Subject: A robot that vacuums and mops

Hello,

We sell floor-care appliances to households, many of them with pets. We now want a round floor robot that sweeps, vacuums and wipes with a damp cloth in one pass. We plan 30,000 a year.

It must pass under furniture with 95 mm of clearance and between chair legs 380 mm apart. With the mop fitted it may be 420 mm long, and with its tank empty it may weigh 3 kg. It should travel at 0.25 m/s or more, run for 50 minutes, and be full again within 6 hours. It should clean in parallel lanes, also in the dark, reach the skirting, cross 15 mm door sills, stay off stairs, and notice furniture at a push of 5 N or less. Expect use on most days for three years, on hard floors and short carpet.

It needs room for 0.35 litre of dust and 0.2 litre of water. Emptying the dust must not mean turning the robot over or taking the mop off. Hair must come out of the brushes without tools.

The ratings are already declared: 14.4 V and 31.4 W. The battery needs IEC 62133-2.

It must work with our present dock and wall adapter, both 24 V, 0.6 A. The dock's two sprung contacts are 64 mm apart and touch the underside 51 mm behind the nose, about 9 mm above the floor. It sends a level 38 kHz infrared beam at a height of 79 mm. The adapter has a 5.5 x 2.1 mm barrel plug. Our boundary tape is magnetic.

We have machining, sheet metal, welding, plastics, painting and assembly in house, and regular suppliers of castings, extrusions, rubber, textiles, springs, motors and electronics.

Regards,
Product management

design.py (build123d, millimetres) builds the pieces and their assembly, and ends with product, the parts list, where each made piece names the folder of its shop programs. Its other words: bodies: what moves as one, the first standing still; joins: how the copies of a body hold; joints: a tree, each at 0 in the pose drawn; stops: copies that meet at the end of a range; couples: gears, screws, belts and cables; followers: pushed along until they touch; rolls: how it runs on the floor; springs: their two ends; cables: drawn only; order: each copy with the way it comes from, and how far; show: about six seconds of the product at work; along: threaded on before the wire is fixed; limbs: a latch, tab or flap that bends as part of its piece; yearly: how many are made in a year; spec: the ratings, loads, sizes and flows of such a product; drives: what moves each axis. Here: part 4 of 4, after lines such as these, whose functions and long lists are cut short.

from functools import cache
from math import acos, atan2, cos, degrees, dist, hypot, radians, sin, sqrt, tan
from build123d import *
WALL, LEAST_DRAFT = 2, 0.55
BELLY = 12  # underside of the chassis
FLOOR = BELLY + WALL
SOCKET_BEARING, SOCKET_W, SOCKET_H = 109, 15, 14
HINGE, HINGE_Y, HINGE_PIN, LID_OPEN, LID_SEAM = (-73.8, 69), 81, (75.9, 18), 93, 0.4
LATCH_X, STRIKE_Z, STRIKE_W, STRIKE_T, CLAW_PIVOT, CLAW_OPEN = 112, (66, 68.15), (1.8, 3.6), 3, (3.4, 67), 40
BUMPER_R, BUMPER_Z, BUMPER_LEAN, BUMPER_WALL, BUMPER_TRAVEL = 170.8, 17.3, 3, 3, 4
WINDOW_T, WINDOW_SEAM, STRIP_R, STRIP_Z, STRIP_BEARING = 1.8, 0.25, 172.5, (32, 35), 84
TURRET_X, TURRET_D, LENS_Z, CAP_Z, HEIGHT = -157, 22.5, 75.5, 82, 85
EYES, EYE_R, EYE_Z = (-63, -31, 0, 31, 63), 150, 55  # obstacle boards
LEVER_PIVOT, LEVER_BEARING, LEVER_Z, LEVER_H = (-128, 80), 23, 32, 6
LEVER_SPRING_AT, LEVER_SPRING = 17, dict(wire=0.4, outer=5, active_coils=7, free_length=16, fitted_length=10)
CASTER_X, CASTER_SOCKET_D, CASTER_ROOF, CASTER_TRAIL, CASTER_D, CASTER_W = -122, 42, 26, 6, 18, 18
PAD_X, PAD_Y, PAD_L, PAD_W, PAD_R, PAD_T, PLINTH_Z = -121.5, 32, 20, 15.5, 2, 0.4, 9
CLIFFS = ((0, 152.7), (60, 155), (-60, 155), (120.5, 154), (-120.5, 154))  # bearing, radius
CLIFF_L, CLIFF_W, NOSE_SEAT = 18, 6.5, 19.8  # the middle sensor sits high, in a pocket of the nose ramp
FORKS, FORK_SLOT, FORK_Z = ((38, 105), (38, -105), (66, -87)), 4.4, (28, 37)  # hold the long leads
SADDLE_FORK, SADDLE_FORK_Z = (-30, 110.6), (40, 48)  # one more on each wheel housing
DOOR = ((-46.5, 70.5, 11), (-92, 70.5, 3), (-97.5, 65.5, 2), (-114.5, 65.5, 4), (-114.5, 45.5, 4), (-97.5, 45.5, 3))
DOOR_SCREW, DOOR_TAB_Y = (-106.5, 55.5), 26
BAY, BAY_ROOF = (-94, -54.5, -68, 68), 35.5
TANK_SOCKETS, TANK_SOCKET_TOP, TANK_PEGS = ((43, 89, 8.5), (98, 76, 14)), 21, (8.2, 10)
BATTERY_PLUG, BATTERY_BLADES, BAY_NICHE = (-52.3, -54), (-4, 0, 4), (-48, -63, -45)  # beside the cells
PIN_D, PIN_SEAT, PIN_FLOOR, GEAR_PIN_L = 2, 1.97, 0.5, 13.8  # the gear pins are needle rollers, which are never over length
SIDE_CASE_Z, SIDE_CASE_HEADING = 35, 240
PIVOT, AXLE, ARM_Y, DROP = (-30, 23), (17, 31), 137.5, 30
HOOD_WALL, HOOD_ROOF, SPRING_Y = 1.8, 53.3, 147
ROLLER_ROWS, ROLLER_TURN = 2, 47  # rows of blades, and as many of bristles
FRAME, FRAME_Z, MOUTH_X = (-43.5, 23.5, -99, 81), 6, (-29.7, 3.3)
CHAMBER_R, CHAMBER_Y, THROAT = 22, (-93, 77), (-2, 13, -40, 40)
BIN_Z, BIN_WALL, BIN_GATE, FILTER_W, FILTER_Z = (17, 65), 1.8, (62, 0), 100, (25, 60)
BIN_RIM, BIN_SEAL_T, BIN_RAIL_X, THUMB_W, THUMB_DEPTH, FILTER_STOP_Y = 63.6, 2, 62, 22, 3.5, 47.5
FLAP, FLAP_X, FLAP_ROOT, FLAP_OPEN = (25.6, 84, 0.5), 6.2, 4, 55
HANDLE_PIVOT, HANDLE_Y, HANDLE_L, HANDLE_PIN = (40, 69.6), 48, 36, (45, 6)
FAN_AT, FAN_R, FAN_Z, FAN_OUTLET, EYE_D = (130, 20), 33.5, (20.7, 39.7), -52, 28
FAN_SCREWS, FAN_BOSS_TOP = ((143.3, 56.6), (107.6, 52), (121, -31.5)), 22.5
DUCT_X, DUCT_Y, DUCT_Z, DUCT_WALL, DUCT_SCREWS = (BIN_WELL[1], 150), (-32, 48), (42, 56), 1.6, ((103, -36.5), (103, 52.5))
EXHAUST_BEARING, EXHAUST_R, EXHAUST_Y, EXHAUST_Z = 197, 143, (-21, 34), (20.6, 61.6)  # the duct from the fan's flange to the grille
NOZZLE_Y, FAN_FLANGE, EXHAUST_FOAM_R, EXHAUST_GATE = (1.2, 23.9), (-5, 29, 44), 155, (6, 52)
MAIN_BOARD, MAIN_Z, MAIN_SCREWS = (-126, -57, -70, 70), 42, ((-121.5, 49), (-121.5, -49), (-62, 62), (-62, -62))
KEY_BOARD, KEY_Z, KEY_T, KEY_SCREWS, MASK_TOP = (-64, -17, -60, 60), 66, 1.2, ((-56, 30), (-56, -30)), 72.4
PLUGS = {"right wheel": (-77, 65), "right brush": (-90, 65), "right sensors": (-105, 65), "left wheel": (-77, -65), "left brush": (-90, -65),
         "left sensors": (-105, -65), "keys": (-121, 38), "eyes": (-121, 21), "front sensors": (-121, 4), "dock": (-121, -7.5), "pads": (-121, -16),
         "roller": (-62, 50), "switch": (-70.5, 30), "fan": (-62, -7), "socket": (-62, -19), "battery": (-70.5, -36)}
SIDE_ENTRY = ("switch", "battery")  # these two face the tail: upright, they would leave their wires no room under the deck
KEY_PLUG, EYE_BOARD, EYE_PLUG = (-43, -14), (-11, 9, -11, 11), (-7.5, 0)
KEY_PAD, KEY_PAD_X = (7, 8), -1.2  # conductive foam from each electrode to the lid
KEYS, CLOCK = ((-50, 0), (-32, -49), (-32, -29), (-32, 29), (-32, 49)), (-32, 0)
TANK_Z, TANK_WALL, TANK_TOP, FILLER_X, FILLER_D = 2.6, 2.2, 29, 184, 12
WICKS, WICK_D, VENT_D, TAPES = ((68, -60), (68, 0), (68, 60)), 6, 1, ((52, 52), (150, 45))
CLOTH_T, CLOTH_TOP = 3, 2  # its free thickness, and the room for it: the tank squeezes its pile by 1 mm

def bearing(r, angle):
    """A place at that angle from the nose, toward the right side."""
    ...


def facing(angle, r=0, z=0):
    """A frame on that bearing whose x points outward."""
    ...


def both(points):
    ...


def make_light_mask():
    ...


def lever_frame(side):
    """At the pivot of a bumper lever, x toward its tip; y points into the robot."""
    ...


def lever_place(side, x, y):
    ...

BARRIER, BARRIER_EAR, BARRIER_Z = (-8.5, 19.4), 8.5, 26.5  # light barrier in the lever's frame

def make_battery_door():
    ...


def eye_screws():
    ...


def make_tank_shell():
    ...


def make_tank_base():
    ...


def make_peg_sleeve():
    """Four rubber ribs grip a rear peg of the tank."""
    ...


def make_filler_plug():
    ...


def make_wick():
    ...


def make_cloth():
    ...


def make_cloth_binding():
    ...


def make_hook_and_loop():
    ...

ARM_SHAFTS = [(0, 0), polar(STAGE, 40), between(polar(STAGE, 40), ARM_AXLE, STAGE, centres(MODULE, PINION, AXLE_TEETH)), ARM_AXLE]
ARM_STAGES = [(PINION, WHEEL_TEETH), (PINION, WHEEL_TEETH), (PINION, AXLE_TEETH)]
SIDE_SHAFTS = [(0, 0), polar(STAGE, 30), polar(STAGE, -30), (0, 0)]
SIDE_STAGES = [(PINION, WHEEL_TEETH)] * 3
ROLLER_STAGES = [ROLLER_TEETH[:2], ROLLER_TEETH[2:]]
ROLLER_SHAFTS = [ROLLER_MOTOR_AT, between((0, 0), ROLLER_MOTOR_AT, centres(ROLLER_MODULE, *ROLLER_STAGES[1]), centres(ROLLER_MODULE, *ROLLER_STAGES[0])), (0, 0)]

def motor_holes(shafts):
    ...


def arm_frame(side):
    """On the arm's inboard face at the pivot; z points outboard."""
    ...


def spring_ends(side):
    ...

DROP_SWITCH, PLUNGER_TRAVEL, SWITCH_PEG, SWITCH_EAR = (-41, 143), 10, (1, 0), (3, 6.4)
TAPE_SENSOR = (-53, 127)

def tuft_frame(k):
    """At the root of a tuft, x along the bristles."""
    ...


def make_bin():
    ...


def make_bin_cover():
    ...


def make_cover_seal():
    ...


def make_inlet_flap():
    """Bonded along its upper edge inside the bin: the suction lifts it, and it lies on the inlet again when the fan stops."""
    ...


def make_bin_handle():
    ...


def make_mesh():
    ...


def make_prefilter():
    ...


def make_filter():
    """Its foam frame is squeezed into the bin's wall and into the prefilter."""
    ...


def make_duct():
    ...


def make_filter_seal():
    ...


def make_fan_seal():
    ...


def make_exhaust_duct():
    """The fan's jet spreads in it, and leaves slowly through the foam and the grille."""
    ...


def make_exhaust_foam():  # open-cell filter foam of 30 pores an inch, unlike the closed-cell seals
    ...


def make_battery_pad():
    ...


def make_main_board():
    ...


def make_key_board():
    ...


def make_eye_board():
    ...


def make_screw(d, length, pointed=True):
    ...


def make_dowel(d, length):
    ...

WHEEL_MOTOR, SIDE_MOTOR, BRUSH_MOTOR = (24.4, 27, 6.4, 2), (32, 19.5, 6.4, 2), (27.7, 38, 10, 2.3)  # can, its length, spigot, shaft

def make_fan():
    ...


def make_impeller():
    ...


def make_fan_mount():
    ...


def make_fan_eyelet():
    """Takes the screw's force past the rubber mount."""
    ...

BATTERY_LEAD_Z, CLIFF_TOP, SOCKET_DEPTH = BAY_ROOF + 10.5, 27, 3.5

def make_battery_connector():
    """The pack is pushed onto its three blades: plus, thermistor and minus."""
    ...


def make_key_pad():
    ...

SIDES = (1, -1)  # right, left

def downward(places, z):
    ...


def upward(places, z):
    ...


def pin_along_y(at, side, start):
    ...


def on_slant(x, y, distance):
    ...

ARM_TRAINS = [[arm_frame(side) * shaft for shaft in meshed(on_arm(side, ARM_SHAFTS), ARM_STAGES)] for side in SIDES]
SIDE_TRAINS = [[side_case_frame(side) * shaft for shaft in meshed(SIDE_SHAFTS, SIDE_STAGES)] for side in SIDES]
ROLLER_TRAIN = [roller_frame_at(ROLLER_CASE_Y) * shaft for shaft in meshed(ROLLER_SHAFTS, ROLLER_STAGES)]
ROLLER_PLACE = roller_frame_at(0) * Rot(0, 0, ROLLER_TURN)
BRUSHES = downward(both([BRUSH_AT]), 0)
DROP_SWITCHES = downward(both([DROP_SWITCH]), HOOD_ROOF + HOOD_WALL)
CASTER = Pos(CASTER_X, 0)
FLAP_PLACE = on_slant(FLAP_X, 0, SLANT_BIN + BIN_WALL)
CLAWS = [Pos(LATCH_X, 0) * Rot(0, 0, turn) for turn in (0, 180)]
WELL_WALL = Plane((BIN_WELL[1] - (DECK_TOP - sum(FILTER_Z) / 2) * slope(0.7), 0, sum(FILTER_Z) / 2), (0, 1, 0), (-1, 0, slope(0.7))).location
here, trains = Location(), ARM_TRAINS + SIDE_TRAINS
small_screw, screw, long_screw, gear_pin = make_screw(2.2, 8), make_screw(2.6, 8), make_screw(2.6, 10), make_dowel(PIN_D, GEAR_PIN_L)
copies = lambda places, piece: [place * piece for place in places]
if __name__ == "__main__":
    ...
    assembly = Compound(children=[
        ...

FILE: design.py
        here * make_battery_connector(),  # Battery connector-1
        Pos(sum(BAY[:2]) / 2, 0, BAY_ROOF - 2) * make_battery_pad(),  # Battery pad-1
        here * make_battery_door(),  # Battery door-1
        *copies(upward(both([DOOR_SCREW]), BELLY + 0.7), screw),  # Door screw

        here * make_bin(),  # Bin-1
        here * make_bin_cover(),  # Bin cover-1
        Pos(0, 0, BIN_Z[1] - BIN_SEAL_T) * make_cover_seal(),  # Cover seal-1
        FLAP_PLACE * make_inlet_flap(),  # Inlet flap-1
        here * make_bin_handle(),  # Bin handle-1
        *copies([pin_along_y(HANDLE_PIVOT, side, HANDLE_PIN[0]) for side in SIDES], make_dowel(PIN_D, HANDLE_PIN[1])),  # Handle pin
        here * make_filter(),  # Pleated filter-1
        here * make_prefilter(),  # Prefilter-1
        here * make_mesh(),  # Mesh-1
        WELL_WALL * make_filter_seal(),  # Filter seal-1
        here * make_duct(),  # Duct-1
        *copies(upward(DUCT_SCREWS, 48), screw),  # Duct screw
        here * make_fan(),  # Fan-1
        Pos(FAN_AT) * make_impeller(),  # Impeller-1
        *copies(downward(FAN_SCREWS, FAN_BOSS_TOP), make_fan_mount()),  # Fan mount
        *copies(downward(FAN_SCREWS, FAN_BOSS_TOP), make_fan_eyelet()),  # Fan eyelet
        *copies(downward(FAN_SCREWS, FAN_BOSS_TOP + 4.7), long_screw),  # Fan screw
        Pos(*FAN_AT, FAN_Z[1]) * make_fan_seal(),  # Fan seal-1
        facing(EXHAUST_BEARING) * make_exhaust_duct(),  # Exhaust duct-1
        facing(EXHAUST_BEARING) * Plane((EXHAUST_FOAM_R, sum(EXHAUST_Y) / 2, sum(EXHAUST_Z) / 2), (0, 1, 0), (1, 0, 0)).location * make_exhaust_foam(),  # Exhaust foam-1

        Pos(0, 0, MAIN_Z) * make_main_board(),  # Main board-1
        *copies(downward(MAIN_SCREWS, MAIN_Z + 1.6), make_screw(2.2, 6.5)),  # Board screw
        Pos(0, 0, KEY_Z) * make_key_board(),  # Key board-1
        *copies(downward([(x + KEY_PAD_X, y) for x, y in KEYS], KEY_Z + KEY_T), make_key_pad()),  # Key pad
        here * make_light_mask(),  # Light mask-1
        *copies(downward(KEY_SCREWS, KEY_Z + 2.8), screw),  # Mask screw
        *copies([facing(a, EYE_R - 2, EYE_Z) * Rot(180, 0, 0) for a in EYES], make_eye_board()),  # Obstacle board
        *copies(upward(eye_screws(), EYE_Z - 1.6), screw),  # Obstacle board screw

        *copies(downward(both(TANK_SOCKETS[1:]), 0), make_peg_sleeve()),  # Peg sleeve
        here * make_tank_shell(),  # Tank shell-1
        here * make_tank_base(),  # Tank base-1
        Pos(FILLER_X, 0) * make_filler_plug(),  # Filler plug-1
        *copies(downward(WICKS, CLOTH_TOP), make_wick()),  # Wick
        *copies(downward(both(TAPES), 0), make_hook_and_loop()),  # Hook and loop tape
        here * make_cloth(),  # Cloth-1
        here * make_cloth_binding(),  # Cloth binding-1
    ])


# ---------------------------------------------------------------- the product
BLACK, GOLD, SMOKE, WHITE = "#2b2b2d plastic", "#c9945c paint", "#4a4044 plastic", "#ece9df plastic"
UP, DOWN, FORE, AFT, RIGHT, LEFT = [0, 0, 1], [0, 0, -1], [-1, 0, 0], [1, 0, 0], [0, 1, 0], [0, -1, 0]
HANDS = ((1, "right", 1), (2, "left", -1))  # copy number, name, side
UNLATCHED = {f"{hand} claw": CLAW_OPEN for _, hand, _ in HANDS}


def made(material, finish, *names, **words):
    return {name: {"folder": name.lower().replace(" ", "_"), "material": material, "finish": finish, **words} for name in names}


def bought(what, *names, **words):
    return {name: {"bought": what, **words} for name in names}


def motor_unit(what, fixed, moving, shafts, grams):
    holes = [(x - shafts[0][0], y - shafts[0][1]) for x, y in motor_holes(shafts)]
    threads = [{"male": False, "d": 2.5, "pitch": 0.45, "from": [x, y, 0], "to": [x, y, -4.5]} for x, y in holes]
    return bought(what, fixed, finish="zinc steel", grams=grams, threads=threads) | bought(what, moving, finish="steel")


def some(name, *numbers):
    return [f"{name}-{n}" for n in numbers]


def first(name, count):
    return some(name, *range(1, count + 1))


def spot(place):
    return list(place.position)

def put(copies, way=None, travel=40, **words):
    return {"put": [copies] if isinstance(copies, str) else copies, **({"from": way, "travel": travel} if way else {}), **words}


def way_of(place, axis=(0, 0, 1)):
    return list((place * Pos(axis)).position - place.position)


def spin(name, on, place, axis):
    return {"name": name, "type": "hinge", "on": on, "moves": name, "at": spot(place), "axis": axis}


def train_words(name, on, train, stages, gears, axis):
    """Joints and couples of a gear train whose output is the joint of that name; gears are its copies from the motor on."""
    shafts = [f"{name} rotor", *(f"{name} cluster {k}" for k in range(1, len(stages))), name]
    return ([spin(shaft, on, place, axis) for shaft, place in reversed(list(zip(shafts, train)))],
            [{"follows": shafts[k], "drive": shafts[k + 1], "ratio": -large / small, "between": gears[k:k + 2]} for k,
             (small, large) in reversed(list(enumerate(stages)))])


pieces = {
    **made("ABS", BLACK, "Chassis", "Bumper", "Retainer", "Turret cap", "Light mask", "Battery door", "Right wheel housing", "Left wheel housing",
           "Right wheel cover",
           "Left wheel cover", "Right arm", "Left arm", "Wheel hub", "Side gear case", "Side gear lid", "Roller housing", "Roller gear case",
           "Roller gear lid", "Roller frame", "Lip bar", "Bearing block", "Caster cup", "Duct", "Exhaust duct"),
    **made("ABS", "#c9945c plastic", "Top frame"), **made("ABS", GOLD, "Front panel", "Rear panel", "Right panel", "Left panel"),
    **made("PC", "#c69868 paint", "Lid"),
    **made("ABS", "#d5d5da paint", "Right trim", "Left trim"), **made("PC", "#2a2125 plastic", "Window"), **made("PC", "clear", "Turret lens"),
    **made("ABS", SMOKE, "Bin", "Bin cover", "Tank shell", "Tank base"), **made("ABS", "#f0b323 plastic", "Roller core", "Bin handle"),
    **made("PP", "#9aa3a8 plastic", "Prefilter"),
    **made("acetal (POM)", WHITE, "Cluster gear", "Roller cluster", "Bumper lever"),
    **made("acetal (POM)", BLACK, "Right arm lid", "Left arm lid", "Drive cap", "Idle cap", "Caster roller"), **made("PP", BLACK, "Brush hub"),
    **made("PA6", WHITE, "Motor pinion", "Axle gear", "Brush gear", "Roller pinion", "Roller gear"),
    **made("TPE", "black rubber", "Tyre", "Rub strip", "Lip"), **made("TPE", "#c9ccd6 rubber", "Roller blade"), **made("silicone", "black rubber", "Filler plug"),
    **made("rubber", "black rubber", "Peg sleeve", "Inlet flap"),
    **made("sintered bronze", "bronze", "Bush"), **made("spring steel", "zinc steel", "Arm spring", "Lever spring"),
    **made("cold-heading steel C10C", "zinc steel", "Caster stem"),
    **made("cold-heading steel C10C", "nickel", "Axle"),
    **made("brass C260", "nickel", "Charging pad", set=True),
    **made("foam", "dark grey foam", "Throat seal", "Filter seal", "Fan seal", "Cover seal", "Exhaust foam", "Battery pad"),
    **made("felt", "white felt", "Wick", "Felt washer"), **made("fabric", "#62bfe0 fabric", "Cloth"),
    **made("FR4", "green", "Main board", "Key board", "Obstacle board"),
    **bought("TAPPING 2.6x8", "Panel screw", "Barrier screw", "Wheel housing screw", "Wheel cover screw", "Roller housing screw", "Door screw", "Duct screw",
             "Mask screw", "Obstacle board screw", finish="zinc steel"),
    **bought("TAPPING 2.6x10", "Case screw", "Side gear screw", "Roller case screw", "Fan screw"), **bought("TAPPING 2.2x6.5", "Board screw"),
    **bought("TAPPING 2.2x8", "Trim screw", "Retainer screw", "Lever screw", "Arm screw", "Switch screw", "Roller lid screw", "Lip screw", finish="zinc steel"),
    **bought("ISO7045 M2.5x5", "Motor screw"), **bought("ISO7045 M2.5x6", "Hub screw", finish="zinc steel"),  # these are locked by a nylon patch
    **bought("ISO7089 M2.5", "Lever washer"), **bought("DIN6799 3.2", "Caster clip"), **bought("BEARING 623-2RS", "Bearing inner ring", "Bearing outer ring"),
    **bought("needle roller DIN 5402 2 x 13.8", "Gear pin", finish="steel", material="bearing steel 100Cr6"),
    **bought("ISO2338 2x18", "Hinge pin"), **bought("ISO2338 3x12", "Idle pin"),
    **bought("knurled pin 2x6", "Handle pin", finish="steel", material="stainless steel 304"),
    **bought("knurled pin 3x10", "Arm pin", finish="steel", material="stainless steel 304"),
    **bought("knurled pin 2x28", "Caster pin", finish="steel", material="stainless steel 304"),
    **motor_unit("DC motor 24.4 x 27, 12 V 3 W 5300 rpm, knurled shaft with a flat, with Hall encoder", "Wheel motor", "Wheel rotor", ARM_SHAFTS, 52),
    **motor_unit("DC motor RF-500 12 V 1 W 5600 rpm, knurled shaft with a flat", "Side motor", "Side rotor", SIDE_SHAFTS, 44),
    **motor_unit("DC motor RS-385 12 V 7 W 9000 rpm, knurled shaft with a flat", "Roller motor", "Roller rotor", ROLLER_SHAFTS, 72),
    **bought("brushless fan motor with blower 14.4 V 12 W 14000 rpm with driver", "Fan", finish=BLACK, grams=100),
    **bought("brushless fan motor with blower 14.4 V 12 W 14000 rpm with driver", "Impeller", finish=WHITE, grams=25),
    **bought("rubber grommet 3.6 x 5.5 x 4.6", "Fan mount", finish="black rubber", material="rubber", grams=0.2),
    **bought("flanged steel eyelet 2.8 x 3.6 x 4.7", "Fan eyelet", finish="zinc steel", grams=0.2),
    **bought("battery connector, 3 blades, 6 A, snap-in", "Battery connector", finish=BLACK, material="PA6", grams=1),
    **bought("conductive foam pad 7 x 8, self-adhesive", "Key pad", finish="grey foam", material="foam", grams=0.1),
    **bought("Li-ion battery pack 14.4 V 3000 mAh, 4 x 18650 with protection board and thermistor", "Battery", finish="#1f6fd0 plastic", grams=210),
    **bought("infrared reflective sensor 3.3 V, snap-in, raised bezel", "Front cliff sensor", finish="#18181a plastic", material="PC", grams=3),
    **bought("infrared reflective sensor 3.3 V, snap-in, flat bezel", "Rear cliff sensor", finish="#18181a plastic", material="PC", grams=3),
    **bought("slotted photo interrupter 3.3 V", "Light barrier", finish=BLACK, material="PC", grams=1),
    **bought("plunger switch 5 V 0.1 A, 10 mm stroke, 0.5 N", "Drop switch", "Drop plunger", finish=BLACK, material="acetal (POM)"),
    **bought("Hall sensor module 3.3 V", "Tape sensor", finish=BLACK, grams=1), **bought("piezo dust sensor disc 12 mm", "Dust sensor", finish="brass", grams=1),
    **bought("infrared receiver 38 kHz 3.3 V", "Dock receiver", finish=BLACK, grams=1),
    **bought("push-push latch, snap-in", "Push latch", "Latch claw", finish=BLACK, material="acetal (POM)"),
    **bought("DC socket 5.5 x 2.1, 24 V 2 A", "Charging socket", finish=BLACK, grams=4), **bought("rocker switch 24 V 6 A", "Main switch", finish=BLACK, grams=4),
    **bought("pleated HEPA filter cartridge in a foam frame", "Pleated filter", finish="white paper", material="foam", grams=14),
    **bought("woven nylon filter mesh 0.2 mm", "Mesh", finish="white fabric", material="PA6", grams=0.4),
    **bought("nylon bristle tuft with wire anchor", "Tuft", finish="#b9b7b4 plastic", material="PA6", grams=0.5),
    **bought("nylon strip brush", "Bristle row", finish="#1c1c18 plastic", material="PA6", grams=3),
    **bought("hook and loop tape 20 mm", "Hook and loop tape", finish="white fabric", material="fabric", grams=1),
    **bought("polyester binding tape", "Cloth binding", finish="white fabric", material="fabric", grams=3),
}

bodies = {
    "chassis": ["Chassis-1"],
    "bumper": ["Bumper-1", "Window-1", "Rub strip-1", "Retainer-1", *first("Retainer screw", 6), "Turret lens-1", "Turret cap-1", "Dock receiver-1"],
    "lid": ["Lid-1"],
    "bin": ["Bin-1", "Bin cover-1", "Pleated filter-1", "Prefilter-1", "Mesh-1", "Cover seal-1", "Inlet flap-1"],
    "bin handle": ["Bin handle-1", *first("Handle pin", 2)],
    "caster swivel": ["Caster cup-1", "Caster stem-1", "Caster clip-1", "Caster pin-1"],
    "caster roller": ["Caster roller-1"],
    "fan": ["Impeller-1"],
    "roller": ["Roller gear-1", "Roller core-1", *first("Roller blade", ROLLER_ROWS), *first("Bristle row", ROLLER_ROWS), "Drive cap-1", "Idle cap-1",
               "Idle pin-1", "Bearing inner ring-1"],
    "roller cluster 1": ["Roller cluster-1"],
    "roller rotor": ["Roller rotor-1", "Roller pinion-1"],
}
joins = [
    *([a, b, "press"] for a, b in (
        ("Caster stem-1", "Caster cup-1"), ("Caster pin-1", "Caster cup-1"), ("Pleated filter-1", "Bin-1"), ("Prefilter-1", "Pleated filter-1"),
        ("Exhaust foam-1", "Exhaust duct-1"),
        ("Handle pin-1", "Bin handle-1"), ("Handle pin-2", "Bin handle-1"), ("Roller pinion-1", "Roller rotor-1"), ("Gear pin-9", "Roller gear case-1"),
        ("Bush-5", "Roller gear case-1"),
        ("Drive cap-1", "Roller core-1"), ("Idle cap-1", "Roller core-1"), ("Idle pin-1", "Idle cap-1"), ("Bearing inner ring-1", "Idle pin-1"),
        ("Bearing outer ring-1", "Bearing block-1"),
        *((sleeve, "Tank shell-1") for sleeve in first("Peg sleeve", 2)), ("Filler plug-1", "Tank shell-1"),
        *((wick, "Tank base-1") for wick in first("Wick", 3)), *((mount, "Fan-1") for mount in first("Fan mount", 3)))),
    # Foams and tapes are self-adhesive; the strip and the blades are of a TPU grade that takes cyanoacrylate; a bead of sealant closes each duct's joint.
    *([a, b, "glue"] for a, b in (
        ("Duct-1", "Top frame-1"), *((sleeve, "Chassis-1") for sleeve in first("Peg sleeve", 2)), *((key, "Key board-1") for key in first("Key pad", 5)),
        ("Window-1", "Bumper-1"), ("Rub strip-1", "Window-1"), ("Turret lens-1", "Bumper-1"), ("Turret cap-1", "Turret lens-1"), ("Dock receiver-1", "Bumper-1"),
        ("Throat seal-1", "Roller housing-1"), ("Filter seal-1", "Top frame-1"), ("Fan seal-1", "Fan-1"), ("Exhaust duct-1", "Fan-1"),
        ("Cover seal-1", "Bin cover-1"), ("Inlet flap-1", "Bin-1"),
        ("Felt washer-1", "Roller gear case-1"), ("Felt washer-2", "Bearing block-1"), ("Battery pad-1", "Chassis-1"), ("Dust sensor-1", "Roller housing-1"),
        *((tape, "Tank base-1") for tape in first("Hook and loop tape", 4)),
        *((row, "Roller core-1") for row in first("Roller blade", ROLLER_ROWS) + first("Bristle row", ROLLER_ROWS)))),
    *([sensor, "Chassis-1", "snap"] for sensor in first("Front cliff sensor", 3) + first("Rear cliff sensor", 2)),
    ["Push latch-1", "Top frame-1", "snap"], ["Roller frame-1", "Chassis-1", "snap"], ["Bin cover-1", "Bin-1", "snap"], ["Battery connector-1", "Chassis-1", "snap"],
    ["Tank base-1", "Tank shell-1", "weld"], ["Mesh-1", "Prefilter-1", "overmould"],
    ["Cloth binding-1", "Cloth-1", "sew"],
    *([tape, "Cloth-1", "sew"] for tape in first("Hook and loop tape", 4)),  # only the loops are sewn on: the cloth peels off the tank's hooks
    *([pad_, "Chassis-1", "stake"] for pad_ in first("Charging pad", 2)),  # their tabs are folded over, not upset
]
joints = [
    {"name": "bumper", "type": "slide", "on": "chassis", "moves": "bumper", "at": [-BUMPER_R, 0, LEVER_Z], "axis": AFT, "range": [0, BUMPER_TRAVEL]},
    # To free the latch the lid is pressed 1.5 mm past shut, by its own bending; the range starts at shut
    {"name": "lid", "type": "hinge", "on": "chassis", "moves": "lid", "at": [HINGE[0], 0, HINGE[1]], "axis": LEFT, "range": [0, LID_OPEN],
     "after": UNLATCHED},
    {"name": "bin", "type": "slide", "on": "chassis", "moves": "bin", "at": [HANDLE_PIVOT[0], 0, BIN_Z[0]], "axis": UP, "range": [0, 60], "comes_out": True,
     "holds_by": "hand", "after": {**UNLATCHED, "lid": LID_OPEN}},
    {"name": "bin handle", "type": "hinge", "on": "bin", "moves": "bin handle", "at": [HANDLE_PIVOT[0], 0, HANDLE_PIVOT[1]], "axis": LEFT, "range": [0, 90],
     "after": {**UNLATCHED, "lid": LID_OPEN}},
    spin("caster swivel", "chassis", CASTER * Pos(0, 0, CASTER_ROOF + 4), UP),
    spin("caster roller", "caster swivel", CASTER * Pos(CASTER_TRAIL, 0, CASTER_D / 2), LEFT),
    spin("fan", "chassis", Pos(*FAN_AT, FAN_Z[0] + 4), UP),
]
stops = [
    {"joint": "bumper", "at": 0, "between": ["Bumper-1", "Top frame-1"]}, {"joint": "bumper", "at": BUMPER_TRAVEL, "between": ["Bumper-1", "Chassis-1"]},
    {"joint": "lid", "at": 0, "between": ["Lid-1", "Push latch-1"]}, {"joint": "lid", "at": LID_OPEN, "between": ["Lid-1", "Top frame-1"]},
    {"joint": "bin", "at": 0, "between": ["Bin-1", "Top frame-1"]},
    *({"joint": "bin handle", "at": end, "between": ["Bin handle-1", "Bin cover-1"]} for end in (0, 90)),
]
more, couples = train_words("roller", "chassis", ROLLER_TRAIN, ROLLER_STAGES, ["Roller pinion-1", "Roller cluster-1", "Roller gear-1"], LEFT)
joints += more
drives = [{"joint": "roller", "by": ["Roller motor-1", "Roller rotor-1"], "rated": 0.04, "peak": 0.14, "speed": 7200},
          {"joint": "fan", "by": ["Fan-1", "Impeller-1"], "rated": 0.006, "peak": 0.01, "speed": 84000}]
followers, springs, modules = [], [], []

for n, hand, side in HANDS:
    Hand, out, pair = hand.title(), [0, side, 0], (2 * n - 1, 2 * n)
    inward, side_pair, three = [0, -side, 0], (2 * n + 3, 2 * n + 4), range(3 * n - 2, 3 * n + 1)
    arm, wheel, brush, lever, plunger = (f"{hand} {part}" for part in ("arm", "wheel", "brush", "lever", "plunger"))
    case, housing = f"{Hand} arm-1", f"{Hand} wheel housing-1"
    bodies |= {
        arm: [case, f"{Hand} arm lid-1", f"Wheel motor-{n}", f"Bush-{n}", *some("Gear pin", *pair), *some("Motor screw", *pair), *some("Arm screw", *three)],
        wheel: [f"Axle-{n}", f"Axle gear-{n}", f"Wheel hub-{n}", f"Tyre-{n}", f"Hub screw-{n}"], f"{wheel} rotor": [f"Wheel rotor-{n}", f"Motor pinion-{n}"],
        brush: [f"Brush gear-{n}", f"Brush hub-{n}", *some("Tuft", *three)], f"{brush} rotor": [f"Side rotor-{n}", f"Motor pinion-{n + 2}"],
        lever: [f"Bumper lever-{n}"],
        plunger: [f"Drop plunger-{n}"], f"{hand} claw": [f"Latch claw-{n}"],
        **{f"{name} cluster {k + 1}": [f"Cluster gear-{numbers[k]}"] for name, numbers in ((wheel, pair), (brush, side_pair)) for k in (0, 1)},
    }
    joins += [[a, b, "press"] for a, b in (
        (f"Bush-{n}", case), *((pin, case) for pin in some("Gear pin", *pair)), (f"Motor pinion-{n}", f"Wheel rotor-{n}"),
        (f"Axle gear-{n}", f"Axle-{n}"), (f"Arm pin-{n}", housing),
        (f"Bush-{n + 2}", f"Side gear lid-{n}"), *((pin, f"Side gear case-{n}") for pin in some("Gear pin", *side_pair)),
        (f"Motor pinion-{n + 2}", f"Side rotor-{n}"),
        *((tuft, f"Brush hub-{n}") for tuft in some("Tuft", *three)))]
    joins += [[f"Tape sensor-{n}", f"{Hand} wheel cover-1", "glue"], [f"Tyre-{n}", f"Wheel hub-{n}", "overmould"], [f"Brush hub-{n}", f"Brush gear-{n}", "snap"]]
    joints += [{**spin(arm, "chassis", arm_frame(side), RIGHT), "range": [0, DROP], "lifted": True},
               {**spin(lever, "chassis", lever_frame(side), [0, 0, side]), "range": [0, 10]}]
    joints.append({**spin(f"{hand} claw", "chassis", CLAWS[n - 1] * Pos(0, *CLAW_PIVOT), [-side, 0, 0]), "range": [0, CLAW_OPEN],
                   "holds_by": [f"Latch claw-{n}", "Push latch-1"]})
    joints.append({**spin(plunger, "chassis", DROP_SWITCHES[n - 1] * Pos(0, 0, 3), AFT), "type": "slide", "range": [0, PLUNGER_TRAVEL]})
    stops += [{"joint": arm, "at": end, "between": [case, housing]} for end in (0, DROP)]
    for words in (train_words(wheel, arm, ARM_TRAINS[n - 1], ARM_STAGES, [f"Motor pinion-{n}", *some("Cluster gear", *pair), f"Axle gear-{n}"], LEFT),
                  train_words(brush, "chassis", SIDE_TRAINS[n - 1], SIDE_STAGES,
                              [f"Motor pinion-{n + 2}", *some("Cluster gear", *side_pair), f"Brush gear-{n}"], [0, 0, side])):
        joints += words[0]
        couples += words[1]
    drives += [{"joint": wheel, "by": [f"Wheel motor-{n}", f"Wheel rotor-{n}"], "rated": 0.12, "peak": 0.4, "speed": 570},
               {"joint": brush, "by": [f"Side motor-{n}", f"Side rotor-{n}"], "rated": 0.03, "peak": 0.1, "speed": 780}]
    followers += [{"joint": lever, "between": [f"Bumper lever-{n}", "Bumper-1"], "toward": -1},
                  {"joint": plunger, "between": [f"Drop plunger-{n}", case], "toward": 1}]
    springs += [{"copy": f"Arm spring-{n}", "from": [arm, spring_ends(side)[0]], "to": ["chassis", spring_ends(side)[1]]},
                {"copy": f"Lever spring-{n}", "from": [lever, [*lever_place(side, LEVER_SPRING_AT, 1.2), LEVER_Z]],
                 "to": ["chassis", [*lever_place(side, LEVER_SPRING_AT, 1.2 + LEVER_SPRING["fitted_length"]), LEVER_Z]]}]
    modules += [
        {"group": wheel, "steps": [put(f"Wheel hub-{n}"), put(f"Tyre-{n}", inward, 25)]},
        {"group": f"{hand} axle", "steps": [put(f"Axle-{n}"), put(f"Axle gear-{n}", out, 20)]},
        {"group": arm, "steps": [
            put(case), put([f"Bush-{n}", *some("Gear pin", *pair)], out, 20), put([f"Wheel motor-{n}", f"Wheel rotor-{n}"], inward, 45),
            put(some("Motor screw", *pair), out, 15),
            put(f"Motor pinion-{n}", out, 15), *(put(gear, out, 20) for gear in some("Cluster gear", *pair)), put(f"@{hand} axle", out, 35),
            put(f"{Hand} arm lid-1", out, 15),
            put(some("Arm screw", *three), out, 15), put(f"@{wheel}", inward, 25), put(f"Hub screw-{n}", inward, 20)]},
        put(housing, UP), put(some("Wheel housing screw", n, n + 2, n + 4), UP), put(f"@{arm}", DOWN, 70), put(f"Arm pin-{n}", out, 20),
        {"group": f"{hand} cover", "steps": [put(f"{Hand} wheel cover-1"), put(f"Tape sensor-{n}", UP, 10)]},
        put(f"@{hand} cover", DOWN), put(some("Wheel cover screw", n, n + 2, n + 4), DOWN), put(f"Arm spring-{n}", UP, 20),
        put([f"Drop switch-{n}", f"Drop plunger-{n}"], UP, 20), put(f"Switch screw-{n}", UP, 20),
        {"group": f"{brush} lid", "steps": [put(f"Side gear lid-{n}"), put(f"Bush-{n + 2}", UP, 20), put(f"Brush gear-{n}", UP, 25)]},
        {"group": f"{brush} drive", "steps": [
            put(f"Side gear case-{n}"), put(some("Gear pin", *side_pair), DOWN, 20), put([f"Side motor-{n}", f"Side rotor-{n}"], UP, 20),
            put(some("Motor screw", *side_pair), DOWN, 15),
            put(f"Motor pinion-{n + 2}", DOWN, 15), *(put(gear, DOWN, 20) for gear in some("Cluster gear", *side_pair)), put(f"@{brush} lid", DOWN, 20)]},
        put(f"@{brush} drive", UP, 60), put(some("Side gear screw", *three), UP),
        put(f"Light barrier-{n}", UP), put(f"Barrier screw-{n}", UP),
        {"group": lever, "steps": [put(f"Bumper lever-{n}"), put(f"Lever spring-{n}", way_of(lever_frame(side), (0, 1, 0)), 10)]},
        put(f"@{lever}", UP), put(f"Lever washer-{n}", UP), put(f"Lever screw-{n}", UP),
        {"group": brush, "steps": [put(f"Brush hub-{n}"),
                                   *(put(tuft, way_of(BRUSHES[n - 1] * tuft_frame(k), (1, 0, 0)), 15) for k, tuft in enumerate(some("Tuft", *three)))]},
    ]

order = [
    put("Chassis-1"), put([*first("Front cliff sensor", 3), *first("Rear cliff sensor", 2), *first("Charging pad", 2), *first("Peg sleeve", 2), "Battery pad-1",
                           "Battery connector-1"], DOWN),
    {"group": "caster", "steps": [put("Caster cup-1"), put("Caster stem-1", UP, 15), put("Caster roller-1", DOWN, 25), put("Caster pin-1", RIGHT)]},
    put("@caster", DOWN), put("Caster clip-1", FORE, 12),
    {"group": "roller gearbox", "steps": [
        put("Roller gear case-1"), put(["Bush-5", "Gear pin-9"], RIGHT, 20), put("Felt washer-1", LEFT, 10),
        put(["Roller motor-1", "Roller rotor-1"], LEFT, 20), put(some("Motor screw", 9, 10), RIGHT, 15),
        put(["Roller pinion-1", "Roller gear-1"], RIGHT, 25), put("Roller cluster-1", RIGHT, 20), put("Roller gear lid-1", RIGHT, 15),
        put(first("Roller lid screw", 2), RIGHT, 15)]},
    {"group": "roller unit", "steps": [put("Roller housing-1"), put(["Throat seal-1", "Dust sensor-1"], UP, 15), put("@roller gearbox", RIGHT, 60),
                                       put(first("Roller case screw", 2), RIGHT, 20)]},
    put("@roller unit", UP, 60), put(first("Roller housing screw", 3), UP),
    *modules,
    {"group": "fan unit", "steps": [put(["Fan-1", "Impeller-1"]), put(first("Fan mount", 3), DOWN, 10), put(first("Fan eyelet", 3), UP, 10),
                                    put("Fan seal-1", UP, 10),
                                    *(put(copy, way_of(facing(EXHAUST_BEARING), (1, 0, 0)), 20) for copy in ("Exhaust duct-1", "Exhaust foam-1"))]},
    put("@fan unit", UP), put(first("Fan screw", 3), UP), put(["Charging socket-1", "Main switch-1", "Main board-1"], UP), put(first("Board screw", 4), UP),
    {"group": "prefilter", "steps": [put("Mesh-1"), put("Prefilter-1", FORE, 15)]},
    {"group": "sealed cover", "steps": [put("Bin cover-1"), put("Cover seal-1", DOWN, 25)]},
    {"group": "dust bin", "steps": [put("Bin-1"), put("Inlet flap-1", way_of(FLAP_PLACE), 45), put("@prefilter", UP, 50), put("Pleated filter-1", AFT, 20),
                                    put("@sealed cover", UP, 25), put("Bin handle-1", UP, 15),
                                    put("Handle pin-1", RIGHT, 35), put("Handle pin-2", LEFT, 35)]},
    {"group": "top", "steps": [
        put("Top frame-1"), put(["Push latch-1", *first("Latch claw", 2)], UP, 20), put("Key board-1", UP, 20), put(first("Key pad", 5), UP, 15), put("Light mask-1", UP, 15),
        put(first("Mask screw", 2), UP, 20), put("Filter seal-1", path=[[-6, 0, 0], [0, 0, 55]]),
        put("@dust bin", UP, 60), put("Lid-1", UP, 30, aside={"Latch claw-1": RIGHT, "Latch claw-2": LEFT}), put("Hinge pin-1", RIGHT, 25), put("Hinge pin-2", LEFT, 25),
        put(["Front panel-1", "Rear panel-1"], UP, 60), put(["Right trim-1", "Left trim-1"], UP, 60),
        put(["Right panel-1", "Left panel-1"], UP, 60), put([*first("Panel screw", 14), *first("Trim screw", 4)], DOWN, 60),
        put("Duct-1", path=[[3, 0, 0], [0, 0, -50]]), put(first("Duct screw", 2), DOWN), put(first("Obstacle board", 5), DOWN),
        put(first("Obstacle board screw", 5), DOWN)]},
    put("@top", UP, 70), put(first("Case screw", 8), DOWN, 60),
    # The keys' and obstacle boards' leads are plugged in now, through the open nose, at the main board's front edge; the turret's lead too, with the bumper held above.
    {"group": "bumper shell", "steps": [put("Bumper-1"), put("Window-1", FORE, 170), put("Rub strip-1", FORE, 170), put("Dock receiver-1", UP, 15),
        put("Turret lens-1", UP, 15), put("Turret cap-1", UP, 15)]},
    put("@bumper shell", UP, 70), put("Retainer-1", DOWN), put(first("Retainer screw", 6), DOWN),
    put("Battery-1", DOWN), put("Battery door-1", DOWN, 50, turn={"at": [DOOR[0][0], 0, BELLY], "axis": LEFT, "angle": 25}), put(first("Door screw", 2), DOWN),
    {"group": "idle bearing", "steps": [put("Bearing block-1"), put(["Bearing inner ring-1", "Bearing outer ring-1"], RIGHT, 10), put("Felt washer-2", RIGHT, 10)]},
    {"group": "brush roller", "steps": [
        put("Roller core-1"), *(put(f"{name}-{k + 1}", way_of(ROLLER_PLACE * Rot(0, 0, 360 / ROLLER_ROWS * (k + half)), (1, 0, 0)), 15)
                                for name, half in (("Roller blade", 0), ("Bristle row", 0.5)) for k in range(ROLLER_ROWS)),
        put("Drive cap-1", RIGHT, 15), put("Idle cap-1", LEFT, 15), put("Idle pin-1", LEFT, 15), put("@idle bearing", LEFT, 15)]},
    put("@brush roller", path=[[0, -5.6, 0], [0, 0, -50]]),
    {"group": "roller guard", "steps": [put("Roller frame-1"), put("Lip-1", DOWN, 15), put("Lip bar-1", DOWN, 15), put(first("Lip screw", 4), DOWN, 15)]},
    put("@roller guard", DOWN), put("@right brush", DOWN, 20), put("@left brush", DOWN, 20),
    {"group": "tank", "steps": [put("Tank base-1"), put("Tank shell-1", UP, 15), put("Filler plug-1", UP, 15),
                                put([*first("Wick", 3), *first("Hook and loop tape", 4)], DOWN, 15),
                                put("Cloth-1", DOWN, 15), put("Cloth binding-1", DOWN, 15)]},
    put("@tank", DOWN),
]


def lead(d, colour, plug, *points, end="chassis", aside=0.0, pin=0.0):
    """A cable from a pin so far along a plug of the main board, through those points or beside them; its last point moves with the body named."""
    x, y = PLUGS[plug]
    out = [(x + 8, y, MAIN_Z + 5.5), (x + 22, y, MAIN_Z + 6)] if plug in SIDE_ENTRY else [(x, y, MAIN_Z + 7)]
    way = [Vector(p) for p in ((x, y, MAIN_Z + 1.6), *out, *points)]
    across, through = Vector(1, 0, 0) if abs(y) > 60 else Vector(0, 1, 0), []
    for k, point in enumerate(way):
        aim = (way[min(k + 1, len(way) - 1)] - way[max(k - 1, 0)]).normalized()
        across = (across - aim * across.dot(aim)).normalized()
        through.append([end if k == len(way) - 1 else "chassis", list(point + across * (pin if k < len(out) else aside)), list(aim)])
    return {"d": d, "finish": f"{colour} plastic", "through": through}


def twin(d, colour, plug, *points, pins=(-1, 1), **words):
    """A coloured and a black core, side by side."""
    return [lead(d, core, plug, *points, aside=side * 0.55 * d, pin=pin, **words) for core, side, pin in zip((colour, "black"), (-1, 1), pins)]


UNDER_HINGE = [(-104, 54, 56), (-98, 73, 51), (-85, 80, 45), (-73, 90, 45), (-70, 104, 49), (-63, 114, 49)]


def through_forks(side, lift):
    """Along the inside of a wheel housing, at that height over the seats of its two forks."""
    (x0, y0), (x1, y1) = SADDLE_FORK, FORKS[0]
    return [*((x0 + run, side * y0, SADDLE_FORK_Z[0] + lift) for run in (-8, 8)), *((x1 + run, side * y1, FORK_Z[0] + lift) for run in (-7, 7))]


def eye_plug(a):
    return (*bearing(EYE_R - 2 + EYE_PLUG[0], a), EYE_Z - 1.6)


# Rails: 24 V 0.6 A from the pads or the socket to the step-down charger U4, which holds 0.6 A and 16.8 V, watches the pack's thermistor and ends the charge by itself;
# 14.4 V 4 A peak from the battery through fuse F1 and the main switch; 3.3 V 0.6 A from the step-down converter, which the dock feeds too.
# The main switch cuts every drive, and the controller stops them when a drop switch tells that the robot is lifted.
# Wheel motors and their encoders: bridges U5 and U6, which limit at 0.5 A (0.4 N m at the wheel), "wheel" leads.
# Side motors, 0.6 A at stall: Q1 and Q2 behind resettable fuses F2 and F3, "brush" leads.
# Roller motor, 2 A peak: Q3 with a shunt, behind resettable fuse F4, "roller" lead. Fan, 0.9 A: its own driver, with PWM and speed wires in the "fan" lead.
# Cliff and tape sensors: the controller's analogue inputs; bumper and drop sensors: its logic inputs; "sensors" harnesses, with a plug at each sensor.
# Obstacle boards: "eyes" harness. Keys and clock: I2C, "keys" lead. Dock receiver: "dock" lead, with a loop that lets the bumper lift off.
# Motors, fan, switch, socket, receiver and battery connector come with their leads and plugs on.
cables = [
    *twin(1.6, "red", "battery", (-41, -40, 50), (-40, -48, 54.5), (-45, -53, 57), (-51, -54, 53.5), (*BATTERY_PLUG, BATTERY_LEAD_Z), pins=(-4, 4)),
    *twin(1.4, "red", "roller", (-60, 46, 55), (-55, 38, 55.5), (-49.5, 37, 51.5), (-49.5, 44, 47.5)),
    *twin(1.6, "blue", "keys", (-117, 39, 55.5), (-104, 42, 56.5), (-92, 34, 56.5), (-94, 12, 56.5), (-90, -8, 56.5), (-72, -14, 56.5), (-52, -14, 55),
          (-44.5, -14, 58.5), (*KEY_PLUG, KEY_Z), pins=(-4, -2)),
    *twin(1.4, "yellow", "fan", (-57, -12, 56), (-34, -36, 57), (-30, -66, 54), (-12, -87, 50), *((FORKS[2][0] + run, FORKS[2][1], FORK_Z[0] + 3) for run in (-9, 9)),
          (96, -72, 33), (102, -30, 33), (101, -8, 32), (102.5, 0.9, 32), pins=(-3, -1)),
    *twin(1.4, "red", "socket", (-62, -25, 56), (-60, -50, 56), (-52, -72, 51), (-51, -94, 45), (-48, -107, 42.5), *through_forks(-1, 2), (63, -110, 30), (72, -121, 30),
          (68, -137, 29), (56, -142, 28), (*bearing(156, -SOCKET_BEARING), 28)),
    *twin(1.6, "red", "switch", (-42, 29, 51), (-43, 29, 57), (-52, 31, 59), (-63, 42, 58), (-66, 64, 54), (-66, 76, 47), (-67, 86, 45), (-71, 102, 47), (-64, 111, 47),
          (-50, 111, 43), *through_forks(1, 2), (63, 110, 30), (72, 121, 30), (68, 137, 29), (56, 142, 28), (*bearing(156, SOCKET_BEARING), 28), pins=(-2, 2)),
    lead(1.2, "white", "front sensors", (-126, 4, 53), (-137, 2, 44), (-148, 0, 41.5), (-CLIFFS[0][1], 0, 37), (-CLIFFS[0][1], 0, CLIFF_TOP + NOSE_SEAT - BELLY - SOCKET_DEPTH)),
    lead(1.2, "white", "dock", (-127, -9, 53), (-131, -16, 46), (-133, -28, 34), (-139, -36, 30), (-147, -33, 34), (-151, -24, 47), (-153, -15, 57), (-156, -5, 59.5), (TURRET_X, -1, 64),
         (TURRET_X, 0, 68.2), end="bumper"),
    *twin(1, "white", "front sensors", (-116, -2, 55), (-70, -28, 56), (-30, -48, 52), (0, -52, 42), (7, -52, 36.5),
          tuple(on_slant(10, -52, CHAMBER_R + WALL + 1.5).position), pins=(-3, 1.5)),
    *(core for a, via in zip(EYES, (
        [(-116, 12, 56), *((x, -y, z) for x, y, z in UNDER_HINGE)], [(-118, 12, 55), (-116, -50, 53)], [(-124, 17, 53), (-128, 7, 49)],
        [(-120, 28, 54), (-114, 56, 51)],
        [(-116, 28, 56), *UNDER_HINGE])) for core in twin(1.2, "orange", "eyes", *via, (*bearing(135, a), 47.5), eye_plug(a), pins=(5.25, 3.75))),
]
for n, hand, side in HANDS:
    route = lambda *points: [(x, side * y, z) for x, y, z in points]
    into = lambda at, mouth: [(*at, mouth + 3), (*at, mouth - SOCKET_DEPTH)]
    past_brush = [(-100, 72, 52), (-86, 79, 43), (-74, 88, 41), (-70, 102, 42), (-68, 112, 40)]
    to_wheel = [(-76, 70, 53), (-74, 76, 48), (-71, 86, 44), (-70, 104, 45), (-63, 111, 43), (-52, 108, 40), (-43, 102, 36), (-36, 102, 33)]
    cables += [
        *twin(1.4, "grey", f"{hand} wheel", *route(*to_wheel, (-34, ARM_Y - WHEEL_MOTOR[1] - 2.4, 31)), end=f"{hand} arm", pins=(-5, -3)),
        lead(1.4, "white", f"{hand} wheel", *route(*to_wheel[:-1], (-39, 102, 31), (-37.5, ARM_Y - WHEEL_MOTOR[1] - 2.4, 28)), end=f"{hand} arm", pin=3),
        *twin(1.2, "red", f"{hand} brush", *route((-93, 70, 54), (-101, 78, 54.5), (-103, 88, 56.5), (-98, 97, 59.5), (-92, 99, SIDE_CASE_Z + SIDE_MOTOR[1]))),
        lead(1.2, "red" if side > 0 else "black", "pads", (-126, -16, 54),
             *route((-131, 16 if side > 0 else 22, 44), (-133, 30, 30), (-131, PAD_Y, 18), (PAD_X - 9, PAD_Y, PLINTH_Z + WALL + PAD_T)), pin=-side),
        lead(1.2, "green", f"{hand} sensors", *route((-107, 70, 53), (-112, 73, 48), *into(lever_place(1, BARRIER[0], BARRIER[1] - 6.8), BARRIER_Z + 10))),
        lead(1.2, "green", f"{hand} sensors", *route(*past_brush, (-72, 126, 37), *into(bearing(*reversed(CLIFFS[1])), CLIFF_TOP))),
        lead(1.2, "green", f"{hand} sensors", *route(*past_brush, (-56, 124, 31), *into(TAPE_SENSOR, FLOOR + 3 + SOCKET_DEPTH))),
        *twin(1, "green", f"{hand} sensors", *route(*past_brush, (-53, 119, 45), (-46, 128, 53), (-50, 135, 58), (-57, 138.5, 58),
            *((DROP_SWITCH[0] - run, DROP_SWITCH[1], HOOD_ROOF + HOOD_WALL + 3) for run in (15, 11.5 - SOCKET_DEPTH))), pins=(7, -5)),
        lead(1.2, "green", f"{hand} sensors", *route(*past_brush[:4], (-63, 112, 44), *through_forks(1, 5), (64, 111, 34), (76, 122, 36),
            *into(bearing(*reversed(CLIFFS[3])), CLIFF_TOP))),
    ]

product = {
    "name": "Robot vacuum cleaner and mop",
    "yearly": 30000,
    "pieces": pieces, "bodies": bodies, "joins": joins, "joints": joints, "stops": stops, "couples": couples, "followers": followers, "springs": springs,
    "drives": drives,
    "limbs": [{"name": "inlet flap", "of": "Inlet flap-1", "box": [[FLAP_ROOT - FLAP[0] / 2, -FLAP[1], -1], [FLAP[0], FLAP[1], 2]],
               "at": spot(FLAP_PLACE * Pos(FLAP_ROOT - FLAP[0] / 2, 0, FLAP[2] / 2)), "axis": LEFT, "range": [0, FLAP_OPEN]}],
    "rolls": {"along": FORE, "wheels": [["right wheel", "Tyre-1"], ["left wheel", "Tyre-2"], ["caster roller", "Caster roller-1"]]},
    "cables": cables,
    "order": order,
    "show": [{"move": {"roll": 450, "right brush": 1080, "left brush": 1080, "roller": 2880, "fan": 7200}, "seconds": 2.5, "steady": True},
             {"move": {"bumper": BUMPER_TRAVEL}, "seconds": 0.3},
             {"move": {"roll": 300, "bumper": 0, "right brush": 1440, "left brush": 1440, "roller": 3960, "fan": 10080}, "seconds": 1},
             {"move": UNLATCHED, "seconds": 0.2}, {"move": {"lid": LID_OPEN}, "seconds": 1}, {"move": {"bin handle": 90}, "seconds": 0.5}, {"move": {"bin": 55}, "seconds": 0.8}],
    "spec": {"size": [None, 2 * STRIP_R, HEIGHT], "grams": 2500, "volts": 14.4, "watts": 31.4,
             "flows": [{"of": "air", "in": [0, 20, FRAME_Z + 2], "out": [45, 0, 40], "bore": 4, "open": {"inlet flap": FLAP_OPEN}},  # from the floor into the bin
                       {"of": "air", "in": [DUCT_X[0] + 2, 8, sum(DUCT_Z) / 2], "out": [*FAN_AT, FAN_Z[1] - 2], "bore": 8},  # from the filter to the fan
                       {"of": "air", "in": [*FAN_AT, FAN_Z[1] - 2], "out": spot(facing(EXHAUST_BEARING, EXHAUST_FOAM_R - 4, 50)), "bore": 6},  # on to the exhaust foam
                       {"of": "air", "in": spot(facing(EXHAUST_BEARING, EXHAUST_FOAM_R + 8, 48)), "out": spot(facing(EXHAUST_BEARING - 5, 175, 48)), "bore": 1.5},  # and out
                       {"of": "water", "in": [FILLER_X, 0, 20], "out": [*WICKS[1], 8.3], "bore": 2}]},  # from the filler to a wick
}
